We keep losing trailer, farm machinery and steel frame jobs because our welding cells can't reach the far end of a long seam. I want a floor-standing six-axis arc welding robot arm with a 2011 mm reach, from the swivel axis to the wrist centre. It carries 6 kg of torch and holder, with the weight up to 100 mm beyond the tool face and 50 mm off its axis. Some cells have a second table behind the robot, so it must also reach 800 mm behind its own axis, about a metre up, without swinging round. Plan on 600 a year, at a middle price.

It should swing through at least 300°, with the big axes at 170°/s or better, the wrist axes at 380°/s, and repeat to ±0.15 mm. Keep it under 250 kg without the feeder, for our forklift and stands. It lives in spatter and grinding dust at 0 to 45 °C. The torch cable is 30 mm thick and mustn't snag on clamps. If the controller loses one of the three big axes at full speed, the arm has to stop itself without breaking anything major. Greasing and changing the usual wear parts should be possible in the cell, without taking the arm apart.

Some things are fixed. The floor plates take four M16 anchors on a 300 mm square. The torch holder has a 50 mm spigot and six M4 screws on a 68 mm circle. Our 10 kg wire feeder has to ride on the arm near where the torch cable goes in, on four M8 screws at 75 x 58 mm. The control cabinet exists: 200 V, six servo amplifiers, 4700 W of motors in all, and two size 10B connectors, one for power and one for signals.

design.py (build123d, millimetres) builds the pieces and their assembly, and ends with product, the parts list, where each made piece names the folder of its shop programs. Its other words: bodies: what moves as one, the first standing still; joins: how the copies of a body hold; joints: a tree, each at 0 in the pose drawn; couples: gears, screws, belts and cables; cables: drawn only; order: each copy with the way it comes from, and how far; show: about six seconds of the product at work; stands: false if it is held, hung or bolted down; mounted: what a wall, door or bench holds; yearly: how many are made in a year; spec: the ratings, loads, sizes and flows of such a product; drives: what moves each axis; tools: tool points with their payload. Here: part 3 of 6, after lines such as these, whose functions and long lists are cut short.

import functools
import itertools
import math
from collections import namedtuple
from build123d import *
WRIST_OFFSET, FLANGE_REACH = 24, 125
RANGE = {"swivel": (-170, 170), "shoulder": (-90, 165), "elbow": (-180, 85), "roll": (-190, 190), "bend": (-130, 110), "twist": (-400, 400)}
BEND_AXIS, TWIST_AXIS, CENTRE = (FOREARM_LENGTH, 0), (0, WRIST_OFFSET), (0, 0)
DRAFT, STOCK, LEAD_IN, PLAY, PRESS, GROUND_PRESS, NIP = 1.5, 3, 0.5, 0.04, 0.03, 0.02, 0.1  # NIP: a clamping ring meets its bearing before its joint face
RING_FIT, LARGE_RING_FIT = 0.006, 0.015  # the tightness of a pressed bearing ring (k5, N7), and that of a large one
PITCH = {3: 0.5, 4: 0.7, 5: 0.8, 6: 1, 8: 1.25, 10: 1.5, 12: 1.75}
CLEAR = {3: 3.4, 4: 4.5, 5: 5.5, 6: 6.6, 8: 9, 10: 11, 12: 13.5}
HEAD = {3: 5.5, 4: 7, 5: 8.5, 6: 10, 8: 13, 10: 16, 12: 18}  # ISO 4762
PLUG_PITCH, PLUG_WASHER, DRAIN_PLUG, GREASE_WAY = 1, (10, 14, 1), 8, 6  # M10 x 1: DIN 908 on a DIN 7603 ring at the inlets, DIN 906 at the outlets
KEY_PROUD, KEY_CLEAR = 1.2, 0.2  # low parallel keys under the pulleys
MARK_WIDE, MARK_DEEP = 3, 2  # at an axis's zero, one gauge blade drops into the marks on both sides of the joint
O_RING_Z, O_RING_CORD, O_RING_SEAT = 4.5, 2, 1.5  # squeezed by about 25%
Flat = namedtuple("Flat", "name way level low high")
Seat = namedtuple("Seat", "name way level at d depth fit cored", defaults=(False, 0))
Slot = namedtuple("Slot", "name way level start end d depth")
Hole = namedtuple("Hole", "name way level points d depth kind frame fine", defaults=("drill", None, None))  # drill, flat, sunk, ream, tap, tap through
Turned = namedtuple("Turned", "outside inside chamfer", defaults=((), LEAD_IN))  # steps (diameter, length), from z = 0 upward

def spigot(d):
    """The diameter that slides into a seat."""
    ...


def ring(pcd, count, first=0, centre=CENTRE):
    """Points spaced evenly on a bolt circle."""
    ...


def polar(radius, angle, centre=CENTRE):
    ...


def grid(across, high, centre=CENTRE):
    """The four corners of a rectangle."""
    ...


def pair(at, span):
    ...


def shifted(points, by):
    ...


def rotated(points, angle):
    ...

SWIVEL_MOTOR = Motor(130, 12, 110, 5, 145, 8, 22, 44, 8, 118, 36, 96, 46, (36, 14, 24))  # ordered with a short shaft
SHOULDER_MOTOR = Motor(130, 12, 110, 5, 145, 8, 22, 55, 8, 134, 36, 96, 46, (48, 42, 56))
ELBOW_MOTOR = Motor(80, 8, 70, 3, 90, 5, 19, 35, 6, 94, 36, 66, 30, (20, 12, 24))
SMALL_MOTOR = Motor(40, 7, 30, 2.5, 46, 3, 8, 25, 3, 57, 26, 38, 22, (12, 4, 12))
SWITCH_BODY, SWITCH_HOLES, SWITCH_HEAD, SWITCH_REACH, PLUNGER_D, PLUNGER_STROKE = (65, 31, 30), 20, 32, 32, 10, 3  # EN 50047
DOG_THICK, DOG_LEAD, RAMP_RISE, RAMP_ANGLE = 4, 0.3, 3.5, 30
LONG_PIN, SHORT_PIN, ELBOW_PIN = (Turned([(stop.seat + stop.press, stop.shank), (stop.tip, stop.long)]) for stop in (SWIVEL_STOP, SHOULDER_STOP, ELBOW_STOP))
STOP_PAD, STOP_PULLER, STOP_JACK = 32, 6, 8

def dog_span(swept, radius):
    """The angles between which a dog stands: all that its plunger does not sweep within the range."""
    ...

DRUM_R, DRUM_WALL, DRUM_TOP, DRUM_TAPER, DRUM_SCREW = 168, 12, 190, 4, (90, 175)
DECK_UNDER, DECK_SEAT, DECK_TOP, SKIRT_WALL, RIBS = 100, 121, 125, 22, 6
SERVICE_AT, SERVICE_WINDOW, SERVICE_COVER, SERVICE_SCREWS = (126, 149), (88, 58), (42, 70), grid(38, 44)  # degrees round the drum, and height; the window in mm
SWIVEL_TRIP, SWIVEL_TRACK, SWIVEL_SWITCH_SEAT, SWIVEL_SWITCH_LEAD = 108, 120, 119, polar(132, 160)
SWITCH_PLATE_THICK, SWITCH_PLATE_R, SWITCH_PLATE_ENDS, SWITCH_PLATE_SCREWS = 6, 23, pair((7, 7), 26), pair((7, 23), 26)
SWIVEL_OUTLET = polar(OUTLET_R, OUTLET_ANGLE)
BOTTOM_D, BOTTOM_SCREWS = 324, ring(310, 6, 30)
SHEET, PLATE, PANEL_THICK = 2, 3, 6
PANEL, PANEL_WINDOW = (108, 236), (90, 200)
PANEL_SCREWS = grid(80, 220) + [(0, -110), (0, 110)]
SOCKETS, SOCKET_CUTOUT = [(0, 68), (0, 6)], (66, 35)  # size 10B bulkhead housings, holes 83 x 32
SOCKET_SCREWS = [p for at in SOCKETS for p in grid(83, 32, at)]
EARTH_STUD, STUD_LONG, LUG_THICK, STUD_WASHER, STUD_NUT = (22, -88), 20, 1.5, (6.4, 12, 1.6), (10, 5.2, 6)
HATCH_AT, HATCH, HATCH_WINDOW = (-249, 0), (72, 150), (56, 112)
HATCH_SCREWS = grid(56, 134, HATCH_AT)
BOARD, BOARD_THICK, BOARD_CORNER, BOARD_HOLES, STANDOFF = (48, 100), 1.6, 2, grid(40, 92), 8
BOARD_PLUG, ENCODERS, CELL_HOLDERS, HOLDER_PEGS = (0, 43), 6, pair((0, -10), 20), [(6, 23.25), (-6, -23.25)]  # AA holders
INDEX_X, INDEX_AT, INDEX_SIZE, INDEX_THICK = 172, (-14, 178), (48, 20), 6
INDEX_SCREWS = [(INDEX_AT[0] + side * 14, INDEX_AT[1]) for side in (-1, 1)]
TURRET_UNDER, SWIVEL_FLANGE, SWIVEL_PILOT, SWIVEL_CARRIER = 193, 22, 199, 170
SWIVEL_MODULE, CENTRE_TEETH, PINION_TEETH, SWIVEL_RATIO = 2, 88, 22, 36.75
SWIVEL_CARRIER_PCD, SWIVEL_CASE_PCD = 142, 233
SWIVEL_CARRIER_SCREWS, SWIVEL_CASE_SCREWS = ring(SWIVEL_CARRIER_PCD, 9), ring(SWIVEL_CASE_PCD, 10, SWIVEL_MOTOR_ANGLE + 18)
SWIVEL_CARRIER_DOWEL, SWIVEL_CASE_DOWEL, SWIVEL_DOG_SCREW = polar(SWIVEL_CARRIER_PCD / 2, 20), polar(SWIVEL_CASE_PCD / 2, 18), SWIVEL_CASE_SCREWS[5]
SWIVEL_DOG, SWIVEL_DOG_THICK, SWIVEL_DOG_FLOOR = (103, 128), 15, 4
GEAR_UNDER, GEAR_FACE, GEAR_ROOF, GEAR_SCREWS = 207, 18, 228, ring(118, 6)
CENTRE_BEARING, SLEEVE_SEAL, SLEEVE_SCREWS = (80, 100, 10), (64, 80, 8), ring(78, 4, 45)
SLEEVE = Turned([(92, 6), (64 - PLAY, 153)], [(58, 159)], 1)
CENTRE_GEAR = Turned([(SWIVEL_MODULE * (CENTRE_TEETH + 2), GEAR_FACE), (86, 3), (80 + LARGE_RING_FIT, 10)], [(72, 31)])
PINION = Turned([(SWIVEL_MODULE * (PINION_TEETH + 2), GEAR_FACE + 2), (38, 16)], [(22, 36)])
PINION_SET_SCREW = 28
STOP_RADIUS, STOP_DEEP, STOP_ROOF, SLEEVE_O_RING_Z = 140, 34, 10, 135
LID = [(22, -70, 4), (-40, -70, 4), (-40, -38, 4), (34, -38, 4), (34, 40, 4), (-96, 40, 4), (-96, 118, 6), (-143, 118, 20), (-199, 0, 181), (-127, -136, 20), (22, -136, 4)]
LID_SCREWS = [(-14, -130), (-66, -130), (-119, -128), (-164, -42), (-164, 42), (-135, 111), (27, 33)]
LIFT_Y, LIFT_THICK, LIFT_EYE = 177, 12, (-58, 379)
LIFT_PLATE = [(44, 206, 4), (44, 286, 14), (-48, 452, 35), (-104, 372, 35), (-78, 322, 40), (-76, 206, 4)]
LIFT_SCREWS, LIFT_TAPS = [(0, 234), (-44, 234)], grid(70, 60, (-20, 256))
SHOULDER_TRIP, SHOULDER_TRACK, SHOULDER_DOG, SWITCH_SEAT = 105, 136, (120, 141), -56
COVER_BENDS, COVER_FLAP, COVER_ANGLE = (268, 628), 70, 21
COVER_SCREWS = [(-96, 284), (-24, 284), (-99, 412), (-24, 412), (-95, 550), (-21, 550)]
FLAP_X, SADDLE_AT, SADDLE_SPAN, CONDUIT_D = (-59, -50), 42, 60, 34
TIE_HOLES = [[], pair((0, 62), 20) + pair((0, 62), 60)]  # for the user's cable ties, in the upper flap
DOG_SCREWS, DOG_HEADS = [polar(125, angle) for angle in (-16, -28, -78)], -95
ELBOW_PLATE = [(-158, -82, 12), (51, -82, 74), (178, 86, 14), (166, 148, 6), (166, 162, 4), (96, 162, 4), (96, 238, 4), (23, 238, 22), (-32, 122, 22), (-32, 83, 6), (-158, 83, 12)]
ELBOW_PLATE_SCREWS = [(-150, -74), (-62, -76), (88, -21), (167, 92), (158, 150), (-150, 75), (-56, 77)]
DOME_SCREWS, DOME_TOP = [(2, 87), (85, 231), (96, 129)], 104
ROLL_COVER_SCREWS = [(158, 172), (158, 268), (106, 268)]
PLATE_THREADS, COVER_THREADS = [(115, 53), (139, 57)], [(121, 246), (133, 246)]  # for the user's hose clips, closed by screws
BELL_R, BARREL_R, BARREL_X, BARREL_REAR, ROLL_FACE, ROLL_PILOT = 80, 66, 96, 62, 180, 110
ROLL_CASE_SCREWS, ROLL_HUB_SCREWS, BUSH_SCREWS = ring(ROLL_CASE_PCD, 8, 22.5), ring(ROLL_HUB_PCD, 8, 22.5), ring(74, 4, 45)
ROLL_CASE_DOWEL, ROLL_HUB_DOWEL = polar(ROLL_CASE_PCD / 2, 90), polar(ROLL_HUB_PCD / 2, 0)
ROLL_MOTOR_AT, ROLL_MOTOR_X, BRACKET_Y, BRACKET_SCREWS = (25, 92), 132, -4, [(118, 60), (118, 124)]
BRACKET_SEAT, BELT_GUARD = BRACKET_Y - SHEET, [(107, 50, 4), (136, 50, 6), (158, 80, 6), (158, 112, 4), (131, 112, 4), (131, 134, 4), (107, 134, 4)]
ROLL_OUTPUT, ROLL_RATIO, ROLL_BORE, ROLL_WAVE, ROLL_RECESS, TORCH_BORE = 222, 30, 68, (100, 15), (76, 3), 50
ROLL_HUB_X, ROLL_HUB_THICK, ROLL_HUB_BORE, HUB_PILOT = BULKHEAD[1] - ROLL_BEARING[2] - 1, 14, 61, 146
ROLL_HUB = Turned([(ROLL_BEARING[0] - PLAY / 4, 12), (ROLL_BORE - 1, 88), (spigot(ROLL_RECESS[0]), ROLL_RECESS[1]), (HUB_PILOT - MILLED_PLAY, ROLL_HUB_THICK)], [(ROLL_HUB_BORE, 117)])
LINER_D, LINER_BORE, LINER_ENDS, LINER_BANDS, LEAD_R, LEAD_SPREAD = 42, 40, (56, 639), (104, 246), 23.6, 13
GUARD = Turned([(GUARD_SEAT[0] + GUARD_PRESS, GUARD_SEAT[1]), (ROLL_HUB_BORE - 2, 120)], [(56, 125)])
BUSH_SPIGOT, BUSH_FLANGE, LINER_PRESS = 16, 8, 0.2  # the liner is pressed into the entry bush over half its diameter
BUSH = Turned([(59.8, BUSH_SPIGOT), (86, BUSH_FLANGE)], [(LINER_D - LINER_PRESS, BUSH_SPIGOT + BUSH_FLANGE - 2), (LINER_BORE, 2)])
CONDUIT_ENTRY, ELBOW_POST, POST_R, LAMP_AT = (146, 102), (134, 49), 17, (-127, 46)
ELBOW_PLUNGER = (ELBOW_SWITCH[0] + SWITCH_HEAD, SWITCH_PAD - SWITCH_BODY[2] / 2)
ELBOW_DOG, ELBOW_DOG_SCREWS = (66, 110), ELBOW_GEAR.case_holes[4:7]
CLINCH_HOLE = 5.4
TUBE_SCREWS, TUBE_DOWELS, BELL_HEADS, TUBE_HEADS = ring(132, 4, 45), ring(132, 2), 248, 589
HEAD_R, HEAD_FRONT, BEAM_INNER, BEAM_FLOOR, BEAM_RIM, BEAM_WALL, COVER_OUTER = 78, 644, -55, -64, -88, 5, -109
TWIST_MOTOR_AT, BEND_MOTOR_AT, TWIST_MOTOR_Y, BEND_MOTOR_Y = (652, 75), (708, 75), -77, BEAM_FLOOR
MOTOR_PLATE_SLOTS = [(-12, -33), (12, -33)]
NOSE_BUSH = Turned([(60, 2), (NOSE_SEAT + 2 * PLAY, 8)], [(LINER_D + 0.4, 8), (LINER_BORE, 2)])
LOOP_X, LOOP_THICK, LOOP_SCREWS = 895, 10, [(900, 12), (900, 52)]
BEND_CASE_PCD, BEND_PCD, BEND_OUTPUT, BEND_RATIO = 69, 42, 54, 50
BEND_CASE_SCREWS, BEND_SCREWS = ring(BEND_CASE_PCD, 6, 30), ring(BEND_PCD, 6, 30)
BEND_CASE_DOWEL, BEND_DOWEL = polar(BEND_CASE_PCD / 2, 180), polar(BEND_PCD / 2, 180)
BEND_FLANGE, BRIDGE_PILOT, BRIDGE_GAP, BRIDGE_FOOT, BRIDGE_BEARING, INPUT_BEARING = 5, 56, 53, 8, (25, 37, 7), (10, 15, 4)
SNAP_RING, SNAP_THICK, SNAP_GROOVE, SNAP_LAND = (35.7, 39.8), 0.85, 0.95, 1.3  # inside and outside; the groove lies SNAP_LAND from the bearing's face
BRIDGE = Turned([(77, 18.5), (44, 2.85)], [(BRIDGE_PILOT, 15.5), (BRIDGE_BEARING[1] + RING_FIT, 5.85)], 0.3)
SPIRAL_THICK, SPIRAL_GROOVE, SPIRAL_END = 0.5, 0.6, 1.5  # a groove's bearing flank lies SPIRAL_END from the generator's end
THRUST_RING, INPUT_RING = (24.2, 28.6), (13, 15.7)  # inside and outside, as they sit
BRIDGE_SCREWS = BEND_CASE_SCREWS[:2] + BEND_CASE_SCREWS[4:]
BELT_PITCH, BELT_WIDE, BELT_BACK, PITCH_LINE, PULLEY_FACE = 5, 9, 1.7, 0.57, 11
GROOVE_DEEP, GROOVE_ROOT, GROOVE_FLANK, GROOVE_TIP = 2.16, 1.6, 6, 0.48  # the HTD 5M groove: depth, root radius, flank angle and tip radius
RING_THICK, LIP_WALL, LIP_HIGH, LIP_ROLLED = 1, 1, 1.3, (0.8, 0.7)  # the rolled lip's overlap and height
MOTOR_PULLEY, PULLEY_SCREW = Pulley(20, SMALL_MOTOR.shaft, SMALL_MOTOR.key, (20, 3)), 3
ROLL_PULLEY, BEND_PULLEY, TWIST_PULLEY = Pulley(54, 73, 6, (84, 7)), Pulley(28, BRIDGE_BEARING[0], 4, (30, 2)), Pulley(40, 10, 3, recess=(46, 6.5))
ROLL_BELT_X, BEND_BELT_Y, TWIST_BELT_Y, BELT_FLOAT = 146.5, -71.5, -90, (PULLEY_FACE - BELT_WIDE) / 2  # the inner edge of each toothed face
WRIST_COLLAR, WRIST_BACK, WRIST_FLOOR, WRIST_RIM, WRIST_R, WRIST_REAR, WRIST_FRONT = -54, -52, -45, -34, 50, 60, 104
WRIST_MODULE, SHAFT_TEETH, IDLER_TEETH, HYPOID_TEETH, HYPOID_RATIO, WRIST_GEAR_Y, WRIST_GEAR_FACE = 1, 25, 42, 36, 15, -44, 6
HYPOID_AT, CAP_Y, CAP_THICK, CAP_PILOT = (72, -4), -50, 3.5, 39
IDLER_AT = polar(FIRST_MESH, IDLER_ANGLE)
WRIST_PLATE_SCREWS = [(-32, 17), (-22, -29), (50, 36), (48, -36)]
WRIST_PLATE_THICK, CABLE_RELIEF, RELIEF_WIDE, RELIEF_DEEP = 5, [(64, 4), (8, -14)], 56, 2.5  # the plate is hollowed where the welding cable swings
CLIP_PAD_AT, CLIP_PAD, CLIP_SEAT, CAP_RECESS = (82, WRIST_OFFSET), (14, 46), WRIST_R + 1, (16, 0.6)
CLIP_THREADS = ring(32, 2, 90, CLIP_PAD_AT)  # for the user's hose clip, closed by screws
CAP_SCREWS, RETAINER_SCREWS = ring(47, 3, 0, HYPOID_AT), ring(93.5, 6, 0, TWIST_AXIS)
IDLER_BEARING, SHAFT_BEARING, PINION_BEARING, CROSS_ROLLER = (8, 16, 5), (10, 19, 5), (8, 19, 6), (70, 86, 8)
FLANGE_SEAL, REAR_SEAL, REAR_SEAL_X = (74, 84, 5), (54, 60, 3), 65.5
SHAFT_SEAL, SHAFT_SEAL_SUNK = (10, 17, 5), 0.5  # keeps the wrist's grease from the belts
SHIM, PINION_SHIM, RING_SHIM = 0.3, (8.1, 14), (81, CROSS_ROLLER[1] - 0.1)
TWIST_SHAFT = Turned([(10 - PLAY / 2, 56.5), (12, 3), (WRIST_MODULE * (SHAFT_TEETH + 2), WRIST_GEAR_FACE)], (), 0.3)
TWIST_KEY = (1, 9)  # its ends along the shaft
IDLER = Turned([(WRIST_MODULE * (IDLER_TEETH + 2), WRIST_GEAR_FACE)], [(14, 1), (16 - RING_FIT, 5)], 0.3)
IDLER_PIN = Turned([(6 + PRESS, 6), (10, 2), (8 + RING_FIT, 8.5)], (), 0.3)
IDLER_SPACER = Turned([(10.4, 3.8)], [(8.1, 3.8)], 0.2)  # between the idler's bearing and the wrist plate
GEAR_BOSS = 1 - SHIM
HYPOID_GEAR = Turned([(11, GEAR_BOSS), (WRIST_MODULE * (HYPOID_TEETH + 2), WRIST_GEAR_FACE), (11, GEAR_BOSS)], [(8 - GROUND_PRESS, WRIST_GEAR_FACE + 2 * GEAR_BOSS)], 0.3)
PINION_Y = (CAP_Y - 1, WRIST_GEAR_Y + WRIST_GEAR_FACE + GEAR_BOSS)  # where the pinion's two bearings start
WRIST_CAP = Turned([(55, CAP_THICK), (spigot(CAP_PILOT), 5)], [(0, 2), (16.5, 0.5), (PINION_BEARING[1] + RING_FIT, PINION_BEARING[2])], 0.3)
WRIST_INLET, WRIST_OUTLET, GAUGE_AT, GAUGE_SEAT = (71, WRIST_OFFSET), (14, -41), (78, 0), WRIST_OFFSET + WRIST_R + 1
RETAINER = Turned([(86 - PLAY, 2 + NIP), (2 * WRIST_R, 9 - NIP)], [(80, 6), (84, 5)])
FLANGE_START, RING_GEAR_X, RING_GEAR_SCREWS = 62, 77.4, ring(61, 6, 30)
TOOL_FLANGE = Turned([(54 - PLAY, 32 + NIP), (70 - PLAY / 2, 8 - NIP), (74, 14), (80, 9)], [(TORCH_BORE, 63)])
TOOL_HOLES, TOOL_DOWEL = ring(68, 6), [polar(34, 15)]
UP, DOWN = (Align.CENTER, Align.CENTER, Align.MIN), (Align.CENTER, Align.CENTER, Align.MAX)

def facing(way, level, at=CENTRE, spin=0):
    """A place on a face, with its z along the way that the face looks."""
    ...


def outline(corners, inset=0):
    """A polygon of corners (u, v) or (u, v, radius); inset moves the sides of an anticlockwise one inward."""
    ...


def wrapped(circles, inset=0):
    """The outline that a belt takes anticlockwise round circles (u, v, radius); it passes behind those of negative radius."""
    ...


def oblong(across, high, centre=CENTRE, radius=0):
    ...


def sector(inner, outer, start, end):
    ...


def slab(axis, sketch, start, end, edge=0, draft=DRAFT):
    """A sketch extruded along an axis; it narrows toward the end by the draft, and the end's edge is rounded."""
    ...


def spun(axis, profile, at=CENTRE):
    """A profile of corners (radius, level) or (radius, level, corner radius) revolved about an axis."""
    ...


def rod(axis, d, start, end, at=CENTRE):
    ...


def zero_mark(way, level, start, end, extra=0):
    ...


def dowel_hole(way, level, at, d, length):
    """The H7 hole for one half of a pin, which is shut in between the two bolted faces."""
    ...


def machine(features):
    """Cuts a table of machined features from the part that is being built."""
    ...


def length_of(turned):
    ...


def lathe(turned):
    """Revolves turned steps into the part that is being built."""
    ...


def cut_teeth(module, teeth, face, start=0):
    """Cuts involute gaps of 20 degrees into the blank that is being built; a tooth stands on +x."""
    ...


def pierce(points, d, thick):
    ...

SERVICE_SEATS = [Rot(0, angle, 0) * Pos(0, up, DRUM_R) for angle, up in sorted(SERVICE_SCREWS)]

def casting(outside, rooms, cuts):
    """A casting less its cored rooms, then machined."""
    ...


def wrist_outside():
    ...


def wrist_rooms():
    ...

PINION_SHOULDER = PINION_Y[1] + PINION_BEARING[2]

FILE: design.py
WRIST_CUTS = [
    Flat("collar", "-y", WRIST_COLLAR, (-44, -44), (44, 44)),
    Seat("reducer pilot", "-y", WRIST_COLLAR, CENTRE, BEND_OUTPUT, WRIST_BACK - WRIST_COLLAR, True),
    Seat("shaft bearing", "-y", WRIST_BACK, CENTRE, SHAFT_BEARING[1] - RING_FIT, SHAFT_BEARING[2], True),
    Seat("cap face", "-y", CAP_Y - 3, HYPOID_AT, WRIST_CAP.outside[0][0] + 3, 3),
    Seat("cap pilot", "-y", CAP_Y, HYPOID_AT, CAP_PILOT, PINION_Y[1] - CAP_Y, True),
    Seat("pinion bearing", "-y", PINION_Y[1], HYPOID_AT, PINION_BEARING[1] + RING_FIT, PINION_BEARING[2], True),
    Hole("pinion room", "-y", PINION_SHOULDER, [HYPOID_AT], 17, -21 - PINION_SHOULDER, "flat"),
    Hole("pinion room's end", "-y", -21, [HYPOID_AT], 14.5, 5, "flat"),
    Hole("grease way", "-y", PINION_Y[1], [polar(16, 90, HYPOID_AT)], GREASE_WAY, 10),  # past the pinion's bearing, from the ring gear to the spur gears
    Hole("shaft hole", "-y", WRIST_BACK + 5, [CENTRE], 16, 5),
    Hole("reducer screws", "-y", WRIST_BACK, BEND_SCREWS, CLEAR[4], 10),
    dowel_hole("-y", WRIST_BACK, BEND_DOWEL, 3, 8),
    Hole("cap screws", "-y", CAP_Y, CAP_SCREWS, 3, 7, "tap"),
    Hole("idler pin", "-y", WRIST_COLLAR, [IDLER_AT], 6, 12, "ream"),
    Flat("plate face", "+y", WRIST_RIM, (-48, -54), (WRIST_REAR - 0.5, 56)),
    Seat("gear room", "+y", WRIST_RIM, CENTRE, 52, WRIST_RIM - WRIST_FLOOR),
    Slot("idler room", "+y", WRIST_RIM, CENTRE, IDLER_AT, IDLER.outside[0][0] + 2, WRIST_RIM - WRIST_FLOOR),
    Hole("reducer screw heads", "+y", WRIST_FLOOR + 2, BEND_SCREWS, 8, 6, "flat"),
    Hole("plate screws", "+y", WRIST_RIM, WRIST_PLATE_SCREWS, 3, 7, "tap"),
    Flat("clip pad", "+y", CLIP_SEAT, *grid(CLIP_PAD[0] + 4, CLIP_PAD[1] + 4, CLIP_PAD_AT)[::2]),
    Hole("clip threads", "+y", CLIP_SEAT, CLIP_THREADS, 5, 9.5, "tap"),
    Hole("grease inlet", "+y", WRIST_R - 1.5, [WRIST_INLET], 5, 19, "tap through"),
    Flat("retainer face", "+x", WRIST_FRONT, (-58, WRIST_OFFSET - 58), (58, WRIST_OFFSET + 58)),
    Seat("bearing seat", "+x", WRIST_FRONT, TWIST_AXIS, CROSS_ROLLER[1], 10 + SHIM, True, 72),
    Seat("ring gear room", "+x", WRIST_FRONT - 10 - SHIM, TWIST_AXIS, 79, 17 - SHIM, cored=60),
    Seat("pinion room", "+x", WRIST_FRONT - 27, TWIST_AXIS, 66, WRIST_FRONT - 27 - REAR_SEAL_X, cored=48),
    Seat("seal seat", "+x", REAR_SEAL_X, TWIST_AXIS, REAR_SEAL[1], REAR_SEAL[2], True, 48),
    Seat("torch bore", "+x", REAR_SEAL_X - REAR_SEAL[2], TWIST_AXIS, 55, REAR_SEAL_X - REAR_SEAL[2] - WRIST_REAR + 1, cored=48),
    Hole("retainer screws", "+x", WRIST_FRONT, RETAINER_SCREWS, 3, 8, "tap"),
    Flat("gauge pad", "+z", GAUGE_SEAT, *grid(28, 34, GAUGE_AT)[::2]),
    Hole("gauge threads", "+z", GAUGE_SEAT, ring(18, 2, 90, GAUGE_AT), 4, 7, "tap"),
    Hole("zero mark", "+z", 46, [(0, WRIST_FLOOR + 1)], MARK_WIDE, 3 * MARK_DEEP),
    Hole("grease outlet", "+z", 46.5, [WRIST_OUTLET], 4.2, 26),
    Hole("outlet plug", "+z", 46.5, [WRIST_OUTLET], 5, 8, "tap")]


def make_wrist_body():
    return casting(wrist_outside(), wrist_rooms(), WRIST_CUTS)


# ================================================================ sheet pieces
def plate(sketch, thick, holes=(), windows=()):
    """A flat blank with windows and holes (points, diameter)."""
    with BuildPart() as piece:
        extrude(sketch, thick, dir=(0, 0, 1))
        for window in windows:
            extrude(window, thick, dir=(0, 0, 1), mode=Mode.SUBTRACT)
        for points, d in holes:
            pierce(points, d, thick)
    return piece.part


def drilled(blank, holes):
    with BuildPart() as piece:
        add(blank)
        machine(holes)
    return piece.part


PANEL_HOLES = [Hole("socket screws", "+z", PANEL_THICK, SOCKET_SCREWS, 4, PANEL_THICK + 1, "tap through"),
               Hole("earth terminal", "+z", PANEL_THICK, [EARTH_STUD], 6, PANEL_THICK + 1, "tap through")]


def panel_blank():
    return plate(oblong(*PANEL, radius=5), PANEL_THICK, [(PANEL_SCREWS, CLEAR[5])], [oblong(*SOCKET_CUTOUT, at, 2) for at in SOCKETS])


def make_connector_panel():
    return drilled(panel_blank(), PANEL_HOLES)


def make_bottom_plate():
    with BuildSketch() as disc:
        Circle(BOTTOM_D / 2)
    return plate(disc.sketch, PLATE, [(BOTTOM_SCREWS, CLEAR[5])])


def make_service_cover():
    arc, high = SERVICE_COVER
    with BuildPart() as piece:
        add(slab("y", sector(DRUM_R, DRUM_R + SHEET, 90 - arc / 2, 90 + arc / 2), -high / 2, high / 2, draft=0))
        fillet(piece.edges().sort_by(SortBy.LENGTH)[:4], 5)
        machine([Hole("screw", "+z", SHEET + 1, [CENTRE], CLEAR[5], SHEET + 2, frame=seat) for seat in SERVICE_SEATS])
    return piece.part


SWITCH_PLATE_HOLES = [Hole("switch screws", "+z", SWITCH_PLATE_THICK, ring(SWITCH_HOLES, 2, 90), 4, SWITCH_PLATE_THICK + 1, "tap through")]


def switch_plate_blank():
    return plate(wrapped([(*at, SWITCH_PLATE_R) for at in SWITCH_PLATE_ENDS]), SWITCH_PLATE_THICK, [(SWITCH_PLATE_SCREWS, CLEAR[5])])


def make_switch_plate():
    return drilled(switch_plate_blank(), SWITCH_PLATE_HOLES)


def make_battery_lid():
    return plate(oblong(*HATCH, HATCH_AT, 6), SHEET, [(HATCH_SCREWS, CLEAR[4]), (shifted(BOARD_HOLES, HATCH_AT), 4.2)])


def make_index_plate():
    notch = outline([(INDEX_AT[0] - 4, INDEX_AT[1] + 11), (INDEX_AT[0], INDEX_AT[1] + 4, 1), (INDEX_AT[0] + 4, INDEX_AT[1] + 11)])
    return plate(oblong(*INDEX_SIZE, INDEX_AT, 3), INDEX_THICK, [(INDEX_SCREWS, CLEAR[6])], [notch])


def make_turret_lid():
    return plate(outline(LID), SHEET, [(LID_SCREWS, CLEAR[5])])


LIFT_HOLES = [Hole("accessory threads", "+z", LIFT_THICK, LIFT_TAPS, 8, LIFT_THICK + 1, "tap through")]


def lifting_blank():
    return plate(outline(LIFT_PLATE), LIFT_THICK, [(LIFT_SCREWS, CLEAR[8]), ([LIFT_EYE], 36), ([(-22, 226)], 18)])


def make_lifting_plate():
    return drilled(lifting_blank(), LIFT_HOLES)


BEND_RADIUS, FLAP_WIDE = 3, 94
FLAPS = [Pos(x, z, BEND_RADIUS + SHEET) * Rot(0, 0, turn) * Rot(COVER_ANGLE, 0, 0) * Pos(0, 0, -BEND_RADIUS - SHEET)
         for x, z, turn in zip(FLAP_X, COVER_BENDS, (180, 0))]
SADDLE_SCREWS = pair((0, SADDLE_AT), SADDLE_SPAN)


def cover_middle():
    (low, high), (a, b), half = COVER_BENDS, FLAP_X, FLAP_WIDE / 2
    return outline([(a - half, low), (a + half, low), (-15, 430, 2000), (b + half, high), (b - half, high), (-114, 470, 1200)])


def flap_blank(ties):
    corners = [(-FLAP_WIDE / 2, 0), (FLAP_WIDE / 2, 0), (FLAP_WIDE / 2, COVER_FLAP, 6), (-FLAP_WIDE / 2, COVER_FLAP, 6)]
    return plate(outline(corners), SHEET, [(SADDLE_SCREWS, CLEAR[5]), *[([at], CLEAR[4]) for at in ties]])


def make_arm_cover():
    with BuildPart() as piece:
        add(plate(cover_middle(), SHEET, [(COVER_SCREWS, CLEAR[5])]))
        for flap, ties in zip(FLAPS, TIE_HOLES):
            leaf = flap * flap_blank(ties)
            add(leaf)
            root = min(leaf.faces(), key=lambda face: (face.center() - (flap * Pos(0, 0, SHEET / 2)).position).length)
            revolve(root, Axis((flap * Pos(0, 0, BEND_RADIUS + SHEET)).position, -flap.x_axis.direction), COVER_ANGLE)
    return piece.part


DOG_HOLES = [Hole("screws", "+z", DOG_THICK, DOG_SCREWS, 4, DOG_THICK + 1, "tap through")]
SWIVEL_DOG_HOLES = [Hole("screw head", "-z", 0, [(SWIVEL_CASE_PCD / 2, 0)], 17.5, SWIVEL_DOG_THICK - SWIVEL_DOG_FLOOR, "flat"),
                    Hole("screw", "-z", SWIVEL_DOG_THICK - SWIVEL_DOG_FLOOR, [(SWIVEL_CASE_PCD / 2, 0)], CLEAR[10], SWIVEL_DOG_FLOOR + 1)]
ELBOW_TRIP = math.degrees(math.atan2(*ELBOW_PLUNGER[::-1]))
SWIVEL_SPAN = [angle - 180 for angle in dog_span(RANGE["swivel"], SWIVEL_TRACK)]
SHOULDER_SPAN = dog_span([SHOULDER_TRIP + end for end in RANGE["shoulder"]], SHOULDER_TRACK)
ELBOW_SPAN = dog_span([ELBOW_TRIP - end for end in RANGE["elbow"]], math.hypot(*ELBOW_PLUNGER))


def ramped(blank, span, holes=()):
    """A dog with a ramp under each of its radial ends; the plunger comes from -z."""
    run = RAMP_RISE / math.tan(math.radians(RAMP_ANGLE))
    with BuildPart() as piece:
        add(blank)
        for angle, side in zip(span, (1, -1)):
            wedge = outline([(-side * run, -RAMP_RISE), (2 * side * run, -RAMP_RISE), (-side * run, 2 * RAMP_RISE)])
            add(Rot(0, 0, angle) * slab("x", wedge, 50, 160, draft=0), mode=Mode.SUBTRACT)
        machine(holes)
    return piece.part


def make_swivel_dog():
    ends = [(x, x * math.tan(math.radians(angle))) for angle, way in zip(SWIVEL_SPAN, (1, -1)) for x in SWIVEL_DOG[::way]]
    return ramped(plate(outline(ends), SWIVEL_DOG_THICK), SWIVEL_SPAN, SWIVEL_DOG_HOLES)


def shoulder_dog_blank():
    return plate(sector(*SHOULDER_DOG, *SHOULDER_SPAN), DOG_THICK)


def make_shoulder_dog():
    return ramped(shoulder_dog_blank(), SHOULDER_SPAN, DOG_HOLES)


def elbow_dog_blank():
    return plate(sector(*ELBOW_DOG, *ELBOW_SPAN), DOG_THICK, [(ELBOW_DOG_SCREWS, CLEAR[6])])


def make_elbow_dog():
    return ramped(elbow_dog_blank(), ELBOW_SPAN)


def make_elbow_plate():
    motor = outline([(-56, -68, 14), (34, -68, 34), (64, -32, 14), (46, 46, 8), (-56, 46, 8)])
    leads = outline([(44, 88, 10), (84, 134, 14), (70, 214, 10), (36, 214, 12), (-8, 122, 12)])
    return plate(outline(ELBOW_PLATE), PLATE, [(ELBOW_PLATE_SCREWS + DOME_SCREWS[1:2], CLEAR[4]), (DOME_SCREWS[::2] + PLATE_THREADS, CLINCH_HOLE), ([LAMP_AT], 12.5)],
                 [motor, leads])


def make_roll_cover():
    return plate(outline([(97, 163, 4), (166, 163, 4), (166, 277, 13), (97, 277, 13)]), PLATE, [(ROLL_COVER_SCREWS, CLEAR[4]), (COVER_THREADS, CLINCH_HOLE)])


def slotted(at, along, d, travel=2):
    return wrapped([(at[0] + side * travel * along[0], at[1] + side * travel * along[1], d / 2) for side in (-1, 1)])


def motor_holes(at):
    return [([at], SMALL_MOTOR.pilot + 0.3), (ring(SMALL_MOTOR.pcd, 4, 45, at), CLEAR[SMALL_MOTOR.screw])]


def make_motor_plate():
    return plate(outline([(-22, -40, 3), (22, -40, 3), (22, 21, 3), (-22, 21, 3)]), PLATE, motor_holes(CENTRE), [slotted(at, (1, 0), CLEAR[4]) for at in MOTOR_PLATE_SLOTS])


BRACKET_SPAN, BRACKET_WEB, BRACKET_FOOT, BRACKET_BEND = (50, 134), 47, 24, 1.5
BRACKET_ROOT = BRACKET_Y + PLATE + BRACKET_BEND


def bracket_web():
    return plate(outline([(BRACKET_ROOT, BRACKET_SPAN[0]), (BRACKET_WEB, BRACKET_SPAN[0] + 18, 4), (BRACKET_WEB, BRACKET_SPAN[1] - 18, 4), (BRACKET_ROOT, BRACKET_SPAN[1])]),
                 PLATE, motor_holes(ROLL_MOTOR_AT))


def bracket_foot():
    root = ROLL_MOTOR_X - BRACKET_BEND
    corners = [(root - BRACKET_FOOT, BRACKET_SPAN[0], 4), (root, BRACKET_SPAN[0]), (root, BRACKET_SPAN[1]), (root - BRACKET_FOOT, BRACKET_SPAN[1], 4)]
    return plate(outline(corners), PLATE, windows=[slotted(at, (0, 1), CLEAR[5]) for at in BRACKET_SCREWS])


def make_motor_bracket():
    with BuildPart() as piece:
        add(facing("+x", ROLL_MOTOR_X) * bracket_web())
        root = piece.faces().sort_by(Axis.Y)[0]
        revolve(root, Axis((ROLL_MOTOR_X - BRACKET_BEND, BRACKET_ROOT, 0), (0, 0, -1)), 90)
        add(facing("-y", BRACKET_Y + PLATE) * bracket_foot())
    return piece.part


def make_belt_guard():  # keeps the leads off the pulley of axis 4
    return plate(outline(BELT_GUARD), SHEET, [(BRACKET_SCREWS, CLEAR[5])])


LOOP_HOLES = [Hole("screws", "-x", BEAM_INNER, [(z, LOOP_THICK / 2) for _, z in LOOP_SCREWS], 4, 11.5, "tap")]


def loop_blank():
    outer = [(BEAM_INNER, -22, 24), (56, -34, 36), (56, 94, 30), (BEAM_INNER, 94, 30)]
    inner = [(BEAM_INNER + 16, -11, 14), (45, -22, 25), (45, 83, 19), (BEAM_INNER + 16, 83, 19)]
    return plate(outline(outer), LOOP_THICK, windows=[outline(inner)])


def make_guide_loop():
    return drilled(loop_blank(), LOOP_HOLES)


def make_battery_board():
    return plate(oblong(*BOARD, radius=BOARD_CORNER), BOARD_THICK,
                 [(BOARD_HOLES, 3.2), *[(shifted(HOLDER_PEGS, at), 2.64) for at in CELL_HOLDERS]])


# ================================================================ turned pieces, gears and pulleys
def turned_piece(turned, cuts=(), teeth=None):
    with BuildPart() as piece:
        lathe(turned)
        if teeth:
            cut_teeth(*teeth)
        machine(cuts)
    return piece.part


def keyway(reach, wide, length):
    Box(reach, wide, length, align=(Align.MIN, Align.CENTER, Align.MIN), mode=Mode.SUBTRACT)


def puller_thread(pin):
    return [Hole("puller thread", "+z", length_of(pin), [CENTRE], STOP_PULLER, 10, "tap")]


SLEEVE_CUTS = [Hole("screws", "-z", 0, SLEEVE_SCREWS, CLEAR[5], 6.5)]
CENTRE_GEAR_CUTS = [Hole("screw heads", "+z", GEAR_FACE, GEAR_SCREWS, 11, 7, "flat"), Hole("screws", "+z", GEAR_FACE - 7, GEAR_SCREWS, CLEAR[6], GEAR_FACE - 6)]
PINION_CUTS = [Hole("set screw", "+x", 19, [(0, PINION_SET_SCREW)], 5, 6, "tap through")]
KEYWAY = SWIVEL_MOTOR.shaft / 2 + 3.3  # DIN 6885
HUB_FACE = length_of(ROLL_HUB)
ROLL_HUB_CUTS = [Hole("screw heads", "+z", HUB_FACE, ROLL_HUB_SCREWS, 11, 7, "flat"), Hole("screws", "+z", HUB_FACE - 7, ROLL_HUB_SCREWS, CLEAR[6], ROLL_HUB_THICK - 6),
                 Hole("tube screws", "+z", HUB_FACE, TUBE_SCREWS, 8, ROLL_HUB_THICK + 1, "tap through"),
                 Hole("dowel", "+z", HUB_FACE, [ROLL_HUB_DOWEL], 6, ROLL_HUB_THICK + 2, "ream")]
BUSH_CUTS = [Hole("screws", "+z", BUSH_SPIGOT + BUSH_FLANGE, BUSH_SCREWS, CLEAR[4], BUSH_FLANGE + 1)]
TWIST_KEY_ENDS = [(0, end + side * TWIST_PULLEY.key / 2) for end, side in zip(TWIST_KEY, (1, -1))]
TWIST_SHAFT_CUTS = [Slot("keyseat", "+x", TWIST_PULLEY.bore / 2, *TWIST_KEY_ENDS, TWIST_PULLEY.key, TWIST_PULLEY.key - KEY_PROUD)]
CAP_HOLES = [(u - HYPOID_AT[0], HYPOID_AT[1] - v) for u, v in CAP_SCREWS]
WRIST_CAP_CUTS = [Hole("screws", "-z", 0, CAP_HOLES, CLEAR[3], CAP_THICK + 0.5, "sunk"), Hole("recess", "-z", 0, [CENTRE], *CAP_RECESS, "flat")]
BELT_ANGLE = math.degrees(math.atan2(BEND_MOTOR_AT[1] - BEND_AXIS[1], BEND_MOTOR_AT[0] - BEND_AXIS[0]))
BRIDGE_ROOF, BRIDGE_END = BRIDGE.outside[0][1], BEND_FLANGE + length_of(BRIDGE) + SNAP_THICK + SNAP_LAND
GENERATOR_END = BRIDGE_END + SPIRAL_END
BRIDGE_CUTS = [Slot("way for the belt", "-z", 0, polar(8, BELT_ANGLE), polar(30, BELT_ANGLE), BRIDGE_GAP, BRIDGE.inside[0][1]),
               Hole("screw heads", "+z", BRIDGE_ROOF, BRIDGE_SCREWS, 6, BRIDGE_ROOF - BRIDGE_FOOT, "flat"),
               Hole("screws", "+z", BRIDGE_FOOT, BRIDGE_SCREWS, CLEAR[3], BRIDGE_FOOT + 1)]
RETAINER_CUTS = [Hole("screws", "+z", 11, shifted(RETAINER_SCREWS, (0, -WRIST_OFFSET)), CLEAR[3], 9.5), zero_mark("+z", 11, (0, WRIST_R - 3), (0, WRIST_R + 2))]
FLANGE_FACE, RING_GEAR_HEADS = FLANGE_REACH - FLANGE_START, 20
TOOL_FLANGE_CUTS = [Hole("ring gear screw heads", "+z", FLANGE_FACE, RING_GEAR_SCREWS, 6, RING_GEAR_HEADS, "flat"),
                    Hole("ring gear screws", "+z", FLANGE_FACE - RING_GEAR_HEADS, RING_GEAR_SCREWS, 3.5, 11.2),
                    Hole("torch holder threads", "+z", FLANGE_FACE, TOOL_HOLES, 4, 8, "tap"), Hole("dowel", "+z", FLANGE_FACE, TOOL_DOWEL, 4, 7, "ream"),
                    zero_mark("+z", FLANGE_FACE, (0, 38), (0, 42))]


def make_cable_sleeve():
    return turned_piece(SLEEVE, SLEEVE_CUTS)


def make_centre_gear():
    return turned_piece(CENTRE_GEAR, CENTRE_GEAR_CUTS, (SWIVEL_MODULE, CENTRE_TEETH, GEAR_FACE))


def make_swivel_pinion():
    with BuildPart() as piece:
        lathe(PINION)
        cut_teeth(SWIVEL_MODULE, PINION_TEETH, GEAR_FACE + 2)
        keyway(KEYWAY, SWIVEL_MOTOR.key, length_of(PINION))
        machine(PINION_CUTS)
    return piece.part


def make_roll_hub():
    return turned_piece(ROLL_HUB, ROLL_HUB_CUTS)


def make_guard_sleeve():
    return turned_piece(GUARD)


def make_cable_liner():
    return revolved(tube_profile(LINER_BORE, LINER_D, 0, LINER_ENDS[1] - LINER_ENDS[0]))


def make_entry_bush():
    return turned_piece(BUSH, BUSH_CUTS)


def make_nose_bush():
    return turned_piece(NOSE_BUSH)


def make_long_stop_pin():
    return turned_piece(LONG_PIN)


def make_short_stop_pin():
    return turned_piece(SHORT_PIN, puller_thread(SHORT_PIN))


def make_elbow_stop_pin():
    return turned_piece(ELBOW_PIN, puller_thread(ELBOW_PIN))


def make_bearing_bridge():
    return turned_piece(BRIDGE, BRIDGE_CUTS)


def make_twist_shaft():
    return turned_piece(TWIST_SHAFT, TWIST_SHAFT_CUTS, (WRIST_MODULE, SHAFT_TEETH, WRIST_GEAR_FACE, length_of(TWIST_SHAFT) - WRIST_GEAR_FACE))


def make_idler_gear():
    return turned_piece(IDLER, teeth=(WRIST_MODULE, IDLER_TEETH, WRIST_GEAR_FACE))


def make_idler_pin():
    return turned_piece(IDLER_PIN)


def make_idler_spacer():
    return turned_piece(IDLER_SPACER)


def make_wrist_gear():
    return turned_piece(HYPOID_GEAR, teeth=(WRIST_MODULE, HYPOID_TEETH, WRIST_GEAR_FACE, GEAR_BOSS))

def make_wrist_cap():
    return turned_piece(WRIST_CAP, WRIST_CAP_CUTS)


def make_bearing_retainer():
    return turned_piece(RETAINER, RETAINER_CUTS)


def make_tool_flange():
    return turned_piece(TOOL_FLANGE, TOOL_FLANGE_CUTS)


WRIST_PLATE_CUTS = [Slot("cable relief", "-z", 0, *CABLE_RELIEF, RELIEF_WIDE, RELIEF_DEEP), Hole("screw wells", "-z", 0, WRIST_PLATE_SCREWS, 7, RELIEF_DEEP, "flat"),
                    Hole("screws", "-z", RELIEF_DEEP, WRIST_PLATE_SCREWS, CLEAR[3], WRIST_PLATE_THICK - RELIEF_DEEP + 1)]


def wrist_plate_blank():
    return plate(outline([(-43, -43, 43), (10, -43, 60), (WRIST_REAR - 1.2, -47, 3), (WRIST_REAR - 1.2, 49, 3), (-43, 41, 42)]), WRIST_PLATE_THICK)


def make_wrist_plate():
    return drilled(wrist_plate_blank(), WRIST_PLATE_CUTS)


def pulley_d(pulley):
    return round(pulley.teeth * BELT_PITCH / math.pi - 2 * PITCH_LINE, 2)


def flange_d(pulley):
    return math.ceil(pulley_d(pulley)) + 5


def collar_d(pulley):
    """The seat of the ring, which stays clear of the grooves' roots."""
    return math.floor(pulley_d(pulley) - 2 * GROOVE_DEEP) - 1


def flanged_end(pulley):
    """The turned steps before the teeth."""
    return [pulley.hub, (flange_d(pulley), 1)] if pulley.hub else [(flange_d(pulley), 2)]


def teeth_start(pulley):
    return sum(length for _, length in flanged_end(pulley))


def lip_start(pulley):
    return teeth_start(pulley) + PULLEY_FACE + RING_THICK


def bore_start(pulley):
    return pulley.recess[1] if pulley.recess else 0


def pulley_blank(pulley, stock=0):
    """Hub, flange, toothed face, and the collar with its lip still upright."""
    outside = [*flanged_end(pulley), (pulley_d(pulley) + 2 * stock, PULLEY_FACE), (collar_d(pulley), RING_THICK + LIP_HIGH)]
    inside = [pulley.recess, (pulley.bore, lip_start(pulley) - bore_start(pulley)), (collar_d(pulley) - 2 * LIP_WALL, LIP_HIGH)]
    return Turned(outside, [step for step in inside if step], 0.3)


def screw_in_hub(pulley):
    return bool(pulley.hub) and pulley.hub[1] > 2 * PULLEY_SCREW


def set_screw_z(pulley):
    return pulley.hub[1] / 2 if screw_in_hub(pulley) else (max(bore_start(pulley), teeth_start(pulley)) + teeth_start(pulley) + PULLEY_FACE) / 2


def keyway_reach(pulley):
    return pulley.bore / 2 + KEY_PROUD + KEY_CLEAR


def pulley_holes(pulley):
    """The set screw bears on the key; where the hub is too short for it, it goes in at the root of a groove."""
    at, bore = [(0, set_screw_z(pulley))], pulley.bore / 2
    rim = (pulley.hub[0] if screw_in_hub(pulley) else pulley_d(pulley)) / 2
    mouth = min(rim, bore + 12)
    way = [Hole("way for the key", "+x", rim, at, 2 * GROOVE_ROOT, rim - mouth)] if mouth < rim else []
    return way + [Hole("set screw", "+x", mouth, at, PULLEY_SCREW, mouth - bore + 0.5, "tap through")]


def groove_centres(pulley):
    """The centres of a tip radius, the root radius and the other tip radius of the groove on +x."""
    rim, flank = pulley_d(pulley) / 2, math.radians(GROOVE_FLANK)
    root = rim - GROOVE_DEEP + GROOVE_ROOT
    aside = math.degrees(flank + math.asin((GROOVE_ROOT + GROOVE_TIP - root * math.sin(flank)) / (rim - GROOVE_TIP)))
    return [polar(rim - GROOVE_TIP, -aside), (root, 0), polar(rim - GROOVE_TIP, aside)]


def toothed_pulley(pulley, rolled=True):
    radii, top, collar, (over, high) = (GROOVE_TIP, -GROOVE_ROOT, GROOVE_TIP), lip_start(pulley), collar_d(pulley) / 2, LIP_ROLLED
    teeth = wrapped([(*at, r) for k in range(pulley.teeth) for at, r in zip(rotated(groove_centres(pulley), 360 * k / pulley.teeth), radii)])
    grooves = Pos(0, 0, teeth_start(pulley)) * plate(oblong(flange_d(pulley), flange_d(pulley)), PULLEY_FACE, windows=[teeth])
    with BuildPart() as piece:
        lathe(pulley_blank(pulley, stock=LEAD_IN))
        add(grooves, mode=Mode.SUBTRACT)
        keyway(keyway_reach(pulley), pulley.key, top)
        machine(pulley_holes(pulley))
        if rolled:
            split(bisect_by=Plane.XY.offset(top), keep=Keep.BOTTOM)
            add(spun("z", [(collar - LIP_WALL, top), (collar + over, top), (collar + over, top + high, 0.5), (collar - LIP_WALL, top + high)]))
    return piece.part


def pulley_ring(pulley):
    with BuildSketch() as disc:
        Circle(flange_d(pulley) / 2)
    return plate(disc.sketch, RING_THICK, [([CENTRE], collar_d(pulley) + 0.1)])


def make_motor_pulley():
    return toothed_pulley(MOTOR_PULLEY)


def make_roll_pulley():
    return toothed_pulley(ROLL_PULLEY)


def make_bend_pulley():
    return toothed_pulley(BEND_PULLEY)


def make_twist_pulley():
    return toothed_pulley(TWIST_PULLEY)


def make_motor_pulley_ring():
    return pulley_ring(MOTOR_PULLEY)


def make_roll_pulley_ring():
    return pulley_ring(ROLL_PULLEY)


def make_bend_pulley_ring():
    return pulley_ring(BEND_PULLEY)


def make_twist_pulley_ring():
    return pulley_ring(TWIST_PULLEY)


# ================================================================ bought units
def revolved(profile, holes=(), key=None):
    """A revolved part with plain holes (points, diameter, from z, to z) and, on +x, the key of a pulley (pulley, from z, to z)."""
    with BuildPart() as piece:
        revolve(Plane.XZ * outline(profile), Axis.Z)
        for points, d, start, end in holes:
            with Locations((0, 0, min(start, end))):
                pierce(points, d, abs(end - start))
        if key:
            pulley, start, end = key
            with Locations((pulley.bore / 2 + KEY_PROUD, 0, start)):
                Box(2 * KEY_PROUD, pulley.key, end - start, align=(Align.MAX, Align.CENTER, Align.MIN))
    return piece.part


def tube_profile(bore, outside, start, end):
    return [(bore / 2, start), (outside / 2, start), (outside / 2, end), (bore / 2, end)]


def threads(points, d, start, end, male=False):
    return [{"male": male, "d": d, "pitch": PITCH[d], "from": [*at, start], "to": [*at, end]} for at in points]


def motor_section(motor):
    """The square frame, with its corners hollowed for the fixing screws."""
    half, notch = motor.square / 2, motor.pcd / 2 * math.cos(math.pi / 4) - HEAD[motor.screw] / 2 - 1.5
    if motor == SMALL_MOTOR:
        return oblong(motor.square, motor.square, radius=6)
    corner = [(half, notch - 4, 3), (notch, notch, HEAD[motor.screw] / 2), (notch - 4, half, 3)]
    return outline([(*polar(math.hypot(u, v), math.degrees(math.atan2(v, u)) + 90 * k), r) for k in range(4) for u, v, r in corner])


def terminal_box(motor, start, end, wide=None):
    """The box on the -y side of a motor that its plugs go into."""
    reach = motor.square / 2 + motor.socket[1]
    return slab("z", oblong(wide or motor.socket[0], reach, (0, -reach / 2), motor.socket[0] / 8), start, end, draft=0)


def motor_stator(motor):
    """Flange face at z = 0, shaft toward +z, sockets toward -y."""
    small, holes = motor == SMALL_MOTOR, ring(motor.pcd, 4, 45)
    with BuildPart() as piece:
        extrude(oblong(motor.square, motor.square, radius=motor.square / 16), motor.flange, dir=(0, 0, -1))
        extrude(motor_section(motor), motor.stator, dir=(0, 0, -1))
        Cylinder(spigot(motor.pilot) / 2, motor.pilot_high, align=UP)
        add(terminal_box(motor, -motor.stator, motor.socket[2] - motor.stator))
        with Locations((0, 0, -motor.flange)):
            pierce(holes, motor.screw if small else CLEAR[motor.screw], motor.flange)
        add(rod("z", motor.square / 2 + 1, 5 - motor.stator, -motor.flange - 4), mode=Mode.SUBTRACT)
        add(rod("z", motor.shaft + PLAY, -motor.stator, motor.pilot_high), mode=Mode.SUBTRACT)
    return piece.part


def motor_brake(motor):
    with BuildPart() as piece:
        add(slab("z", motor_section(motor), -motor.stator, -motor.stator - motor.brake, motor.square / 50, draft=0))
        if motor != SMALL_MOTOR:
            add(terminal_box(motor, -motor.stator, -motor.stator - motor.brake))
        if motor.square > ELBOW_MOTOR.square:  # the heads of the tie bolts
            with Locations(*[facing("-z", -motor.stator - motor.brake, at) for at in grid(motor.square - 16, 60)]):
                add(screw("ISO4762", 4, 6))
        add(rod("z", 0.62 * motor.square, -motor.stator - 10.4, -motor.stator - 5.6), mode=Mode.SUBTRACT)
        add(rod("z", motor.shaft + 1, -motor.stator - motor.brake, -motor.stator), mode=Mode.SUBTRACT)
    return piece.part


def motor_length(motor):
    return motor.stator + motor.brake + motor.encoder


def motor_encoder(motor):
    start, end, r = -motor.stator - motor.brake, -motor_length(motor), motor.encoder_d / 2
    step = [(r + 0.18 * r, start), (r + 0.18 * r, start - 8, 2), (r, start - 9)] if motor != SMALL_MOTOR else [(r, start)]
    with BuildPart() as piece:
        add(spun("z", [(0, start), *step, (r - 1, end, r / 5), (0, end)]))
        add(terminal_box(motor, start, end + 4, motor.socket[0] + 6))
        if motor.square > ELBOW_MOTOR.square:  # the large covers run straight down to the terminal box
            add(slab("z", oblong(2 * r - 10, motor.square / 2 + 20, (0, 6 - motor.square / 4), 14), start, end + 1, 8, draft=0))
        add(rod("z", 1.6 * r, end + 6, start), mode=Mode.SUBTRACT)
    return piece.part


def end_screw_of(motor):
    return {SHOULDER_MOTOR: 6, ELBOW_MOTOR: 5}.get(motor)


def motor_rotor(motor):
    """Shaft, magnet core, brake disc and code disc."""
    rear = -motor.stator - motor.brake
    with BuildPart() as piece:
        add(rod("z", motor.shaft, rear - 8, motor.shaft_long))
        add(rod("z", motor.square / 2, 5.1 - motor.stator, -motor.flange - 4.1))
        add(rod("z", 0.6 * motor.square, -motor.stator - 10, -motor.stator - 6))
        add(rod("z", 0.7 * motor.encoder_d, rear - 8, rear - 6))
        with Locations((0, 0, motor.shaft_long - 2)):
            Box(motor.shaft / 2 + max(motor.key / 2 - 1, KEY_PROUD), motor.key, 0.6 * motor.shaft_long, align=(Align.MIN, Align.CENTER, Align.MAX))
        if end_screw_of(motor):
            add(rod("z", end_screw_of(motor), motor.shaft_long - 20, motor.shaft_long), mode=Mode.SUBTRACT)
    return piece.part


def o_ring_groove(pilot, level=0):
    r, low, high = spigot(pilot) / 2, level + O_RING_Z - 1.4, level + O_RING_Z + 1.4
    return [(r, low), (pilot / 2 - O_RING_SEAT, low), (pilot / 2 - O_RING_SEAT, high), (r, high)]


def cycloid_case(gear):
    """The face that meets the arm is z = 0, and +z points into the arm."""
    r, bore, rear = spigot(gear.pilot) / 2, spigot(gear.carrier) / 2 + 0.07, -gear.flange - gear.collar
    profile = [(bore, rear), (r, rear), (r, -gear.flange), (gear.flange_d / 2, -gear.flange), (gear.flange_d / 2, 0), (r, 0), *o_ring_groove(gear.pilot),
               (r, gear.pilot_deep + 1), (bore - 10, gear.pilot_deep + 3), (bore - 10, gear.tail - 1), (gear.gear / 2 + 1, gear.tail - 1), (gear.gear / 2 + 1, gear.tail - 3.5),
               (bore - 13, gear.tail - 3.5), (bore - 13, gear.pilot_deep - 1.5), (bore, gear.pilot_deep - 1.5), (bore, 14), (bore + 2.5, 14), (bore + 2.5, -10), (bore, -10)]
    return revolved(profile, [(gear.case_holes, CLEAR[gear.case_screw], -gear.flange, 0), ([gear.case_dowel], 6, -9, 0)])


CARRIER_THREAD = 22


def cycloid_carrier(gear):
    r, bore = spigot(gear.carrier) / 2, gear.hub / 2 + 1
    profile = [(bore, -gear.reach), (r, -gear.reach), (r, -9.95), (r + 2.5, -9.95), (r + 2.5, 13.95), (r, 13.95), (r, gear.pilot_deep - 2), (r - 14, gear.pilot_deep - 2),
               (r - 14, gear.tail - 4), (gear.gear / 2 + 0.05, gear.tail - 4), (gear.gear / 2 + 0.05, 16), (bore, 16)]
    return revolved(profile, [(gear.holes, gear.screw, -gear.reach, CARRIER_THREAD - gear.reach), ([gear.dowel], 8, -gear.reach, 11 - gear.reach),
                              ([polar(*gear.outlet)], GREASE_WAY, -gear.reach, gear.tail)])


def input_top(gear, motor):
    return motor.shaft_long + gear.end_screw[1] - 2.6 * gear.end_screw[0] // 1


def cycloid_input(gear, motor):
    """The input gear, in the frame of its motor."""
    start, hub, top, bore = motor.pilot_high + 2, motor.shaft_long + 10, input_top(gear, motor), CLEAR[gear.end_screw[0]] / 2
    with BuildPart() as piece:
        add(spun("z", [(motor.shaft / 2, start), (gear.hub / 2, start), (gear.hub / 2, hub - 2), (gear.hub / 2 - 2, hub), (gear.gear / 2, hub), (gear.gear / 2, top),
                       (bore, top), (bore, motor.shaft_long), (motor.shaft / 2, motor.shaft_long)]))
        Box(motor.shaft / 2 + motor.key / 2 - 0.7, motor.key, motor.shaft_long, align=(Align.MIN, Align.CENTER, Align.MIN), mode=Mode.SUBTRACT)
    return piece.part


def swivel_case():
    r, bore, under = spigot(SWIVEL_PILOT) / 2, spigot(SWIVEL_CARRIER) / 2 + 0.07, TURRET_UNDER - SWIVEL_FLANGE
    profile = [(bore, 131), (100, 131), (100, under), (125, under), (125, TURRET_UNDER), (r, TURRET_UNDER), *o_ring_groove(SWIVEL_PILOT, TURRET_UNDER),
               (r, TURRET_UNDER + 8), (68, TURRET_UNDER + 8), (68, 196), (bore, 196), (bore, 185), (bore + 5, 185), (bore + 5, 143), (bore, 143)]
    return revolved(profile, [(SWIVEL_CASE_SCREWS, CLEAR[10], under, TURRET_UNDER), ([SWIVEL_CASE_DOWEL], 6, TURRET_UNDER - 9, TURRET_UNDER)])


def swivel_carrier():
    r = spigot(SWIVEL_CARRIER) / 2
    profile = [(32.2, DECK_SEAT), (r, DECK_SEAT), (r, 143.05), (r + 5, 143.05), (r + 5, 184.95), (r, 184.95), (r, 195), (48.05, 195), (48.05, 150), (32.2, 150),
               *[(radius, SLEEVE_O_RING_Z + side) for radius, side in ((32.2, 1.4), (32 + O_RING_SEAT, 1.4), (32 + O_RING_SEAT, -1.4), (32.2, -1.4))]]
    return revolved(profile, [(SWIVEL_CARRIER_SCREWS, 12, DECK_SEAT, DECK_SEAT + 24), ([SWIVEL_CARRIER_DOWEL], 8, DECK_SEAT, DECK_SEAT + 11),
                              ([SWIVEL_OUTLET], GREASE_WAY, DECK_SEAT, 195)])


def swivel_input():
    r = spigot(CENTRE_GEAR.inside[0][0]) / 2
    profile = [(33, 150.05), (48, 150.05), (48, 196), (67, 196), (67, GEAR_UNDER), (r, GEAR_UNDER), (r, GEAR_UNDER + 8), (33, GEAR_UNDER + 8)]
    return revolved(profile, [(GEAR_SCREWS, 6, 196, GEAR_UNDER)])


def roll_case():
    """The face that meets the elbow is z = 0."""
    r, bore = spigot(ROLL_PILOT) / 2, ROLL_PULLEY.bore / 2 + 0.05
    profile = [(bore, -12), (r, -12), (r, 0), (71, 0), (71, 12), (60, 12), (60, 28), (52.05, 28), (52.05, 26), (56, 26), (56, 18), (52.05, 18), (52.05, 0.5), (bore, 0.5)]
    return revolved(profile, [(ROLL_CASE_SCREWS, CLEAR[5], 0, 12), ([ROLL_CASE_DOWEL], 6, 0, 9)])


def roll_output():
    face, recess, floor = ROLL_OUTPUT - ROLL_FACE, ROLL_RECESS[0] / 2, ROLL_OUTPUT - ROLL_FACE - ROLL_RECESS[1] - 0.5
    cup, journal = ROLL_WAVE[0] / 2 + 0.05, ROLL_PULLEY.bore / 2 + 0.05
    profile = [(cup, 1), (52, 1), (52, 18.05), (55.95, 18.05), (55.95, 25.95), (52, 25.95), (52, 28.5), (59, 28.5), (59, face), (recess, face), (recess, floor),
               (ROLL_BORE / 2, floor), (ROLL_BORE / 2, 26), (journal, 26), (journal, 18), (cup, 18)]
    return revolved(profile, [(ROLL_HUB_SCREWS, 6, face - 12, face), ([ROLL_HUB_DOWEL], 6, face - 9, face)])


def roll_generator():
    """The cam and its flexible bearing are drawn as one ring, on a sleeve that runs in the unit's two input bearings."""
    rear, r, (cam, wide) = ROLL_BELT_X - RING_THICK - ROLL_FACE, ROLL_PULLEY.bore / 2, ROLL_WAVE
    profile = [(ROLL_BORE / 2, rear), (r, rear), (r, 1), (cam / 2, 1), (cam / 2, 1 + wide), (r, 1 + wide), (r, 25.95), (ROLL_BORE / 2, 25.95)]
    return revolved(profile, key=(ROLL_PULLEY, rear + 2, rear + 19))


def bend_case():
    """The face that meets the forearm head is z = 0, and +z points to the belts."""
    r, pilot, bore = spigot(62) / 2, spigot(BRIDGE_PILOT) / 2, BEND_PULLEY.bore / 2 + 0.05
    profile = [(27.05, -9), (r, -9), (r, 0), (38, 0), (38, BEND_FLANGE), (pilot, BEND_FLANGE), (pilot, BEND_FLANGE + 1.5), (25.5, BEND_FLANGE + 1.5), (25.5, BEND_FLANGE),
               (bore, BEND_FLANGE), (bore, 3), (27.05, 3), (27.05, -2), (29, -2), (29, -6), (27.05, -6)]
    return revolved(profile, [(BEND_CASE_SCREWS, CLEAR[3], 0, BEND_FLANGE), ([BEND_CASE_DOWEL], 3, 0, 4.5)])


def bend_output():
    face, r, seat, bore = BEAM_FLOOR - WRIST_BACK, spigot(BEND_OUTPUT) / 2, SHAFT_SEAL[1] / 2, INPUT_BEARING[1] / 2 + 0.1
    floor = face + SHAFT_SEAL_SUNK + SHAFT_SEAL[2]
    profile = [(seat, face), (r, face), (r, -5.95), (28.95, -5.95), (28.95, -2.05), (r, -2.05), (r, 2.5), (18, 2.5), (18, -3), (bore, -3), (bore, floor), (seat, floor)]
    return revolved(profile, [(BEND_SCREWS, 4, face, face + 10), ([BEND_DOWEL], 3, face, face + 5)])


CAM_HALF = 2.95
INPUT_BEARING_Z = SPIRAL_END - CAM_HALF


def spiral_groove(land, floor, flank, way):
    """The corners (radius, z) of a spiral ring's groove, from the flank at its bearing to the far one."""
    far = flank + way * SPIRAL_GROOVE
    return [(land, flank), (floor, flank), (floor, far), (land, far)]


def bend_generator():
    """A bearing for the twist shaft sits in each end."""
    r, end = BEND_PULLEY.bore / 2, GENERATOR_END
    (inner, low), (outer, high) = (((size[1] - RING_FIT) / 2, z) for size, z in ((INPUT_BEARING, INPUT_BEARING_Z + INPUT_BEARING[2]), (SHAFT_BEARING, end - SHAFT_BEARING[2])))
    profile = [(inner, -CAM_HALF), (17.9, -CAM_HALF), (17.9, CAM_HALF), (r, CAM_HALF), *spiral_groove(r, THRUST_RING[0] / 2, BRIDGE_END, 1), (r, end),
               (outer, end), (outer, high), (8, high), (8, high - 1), (6.7, high - 1), (6.7, low), (inner, low), *spiral_groove(inner, INPUT_RING[1] / 2, INPUT_BEARING_Z, -1)]
    return revolved(profile, key=(BEND_PULLEY, 8, 19))


def hypoid_pinion():
    shoulder = PINION_SHOULDER - PINION_Y[0] + SHIM
    return revolved([(0, 0), (4, 0), (4, shoulder), (5.5, shoulder), (5.5, shoulder + 3), (8, shoulder + 3), (6, shoulder + 14), (0, shoulder + 14)])


def hypoid_ring():
    """Its pitch cone lies on the pinion's."""
    bore, back = TOOL_FLANGE.outside[0][0] / 2 + PLAY / 2, WRIST_FRONT - 10
    return revolved([(bore, RING_GEAR_X + 3), (29.5, RING_GEAR_X), (38.5, RING_GEAR_X + 2.5), (38.5, back - 4), (37, back - 4), (37, back), (bore, back)],
                    [(RING_GEAR_SCREWS, 3, back - 11, back)])


def ball_track(size, play=0):
    """The corners (radius, z) between a bearing's rings; the balls are drawn as a rib of the outer ring, in the inner ring's groove."""
    bore, outside, wide = size
    land, groove, half = (bore + 0.32 * (outside - bore)) / 2 + play, (bore + 0.18 * (outside - bore)) / 2 + play, 0.2 * wide - play
    return [(land, wide / 2 - half), (groove, wide / 2 - half), (groove, wide / 2 + half), (land, wide / 2 + half)]


def inner_ring(size):
    bore, wide, track = size[0] / 2, size[2], ball_track(size)
    return revolved([(bore, 0), (track[0][0], 0), *track, (track[0][0], wide), (bore, wide)])


def outer_ring(size):
    bore, outside, wide = size
    land, track = (outside - 0.32 * (outside - bore)) / 2, ball_track(size, 0.03)
    return revolved([(track[0][0], 0.3), (land, 0.3), (land, 0), (outside / 2, 0), (outside / 2, wide), (land, wide), (land, wide - 0.3), (track[0][0], wide - 0.3), *track[::-1]])


def grooved_ring(size):
    """An outer ring with the groove for a snap ring."""
    flank = size[2] - SNAP_LAND
    with BuildPart() as piece:
        add(outer_ring(size))
        add(spun("z", tube_profile(*SNAP_RING, flank - SNAP_GROOVE, flank)), mode=Mode.SUBTRACT)
    return piece.part


def lip_seal(size):  # DIN 3760
    bore, outside, wide = size[0] / 2, size[1] / 2, size[2]
    skin = min(1.5, 0.3 * (outside - bore))
    return revolved([(bore - 0.2, wide / 2), (bore + skin / 1.5, 0.5), (bore + 1.2 * skin, 0.5), (bore + 1.2 * skin, wide - skin), (outside - skin, wide - skin), (outside - skin, 0),
                     (outside + 0.1, 0), (outside + 0.1, wide), (bore + skin / 2, wide)])
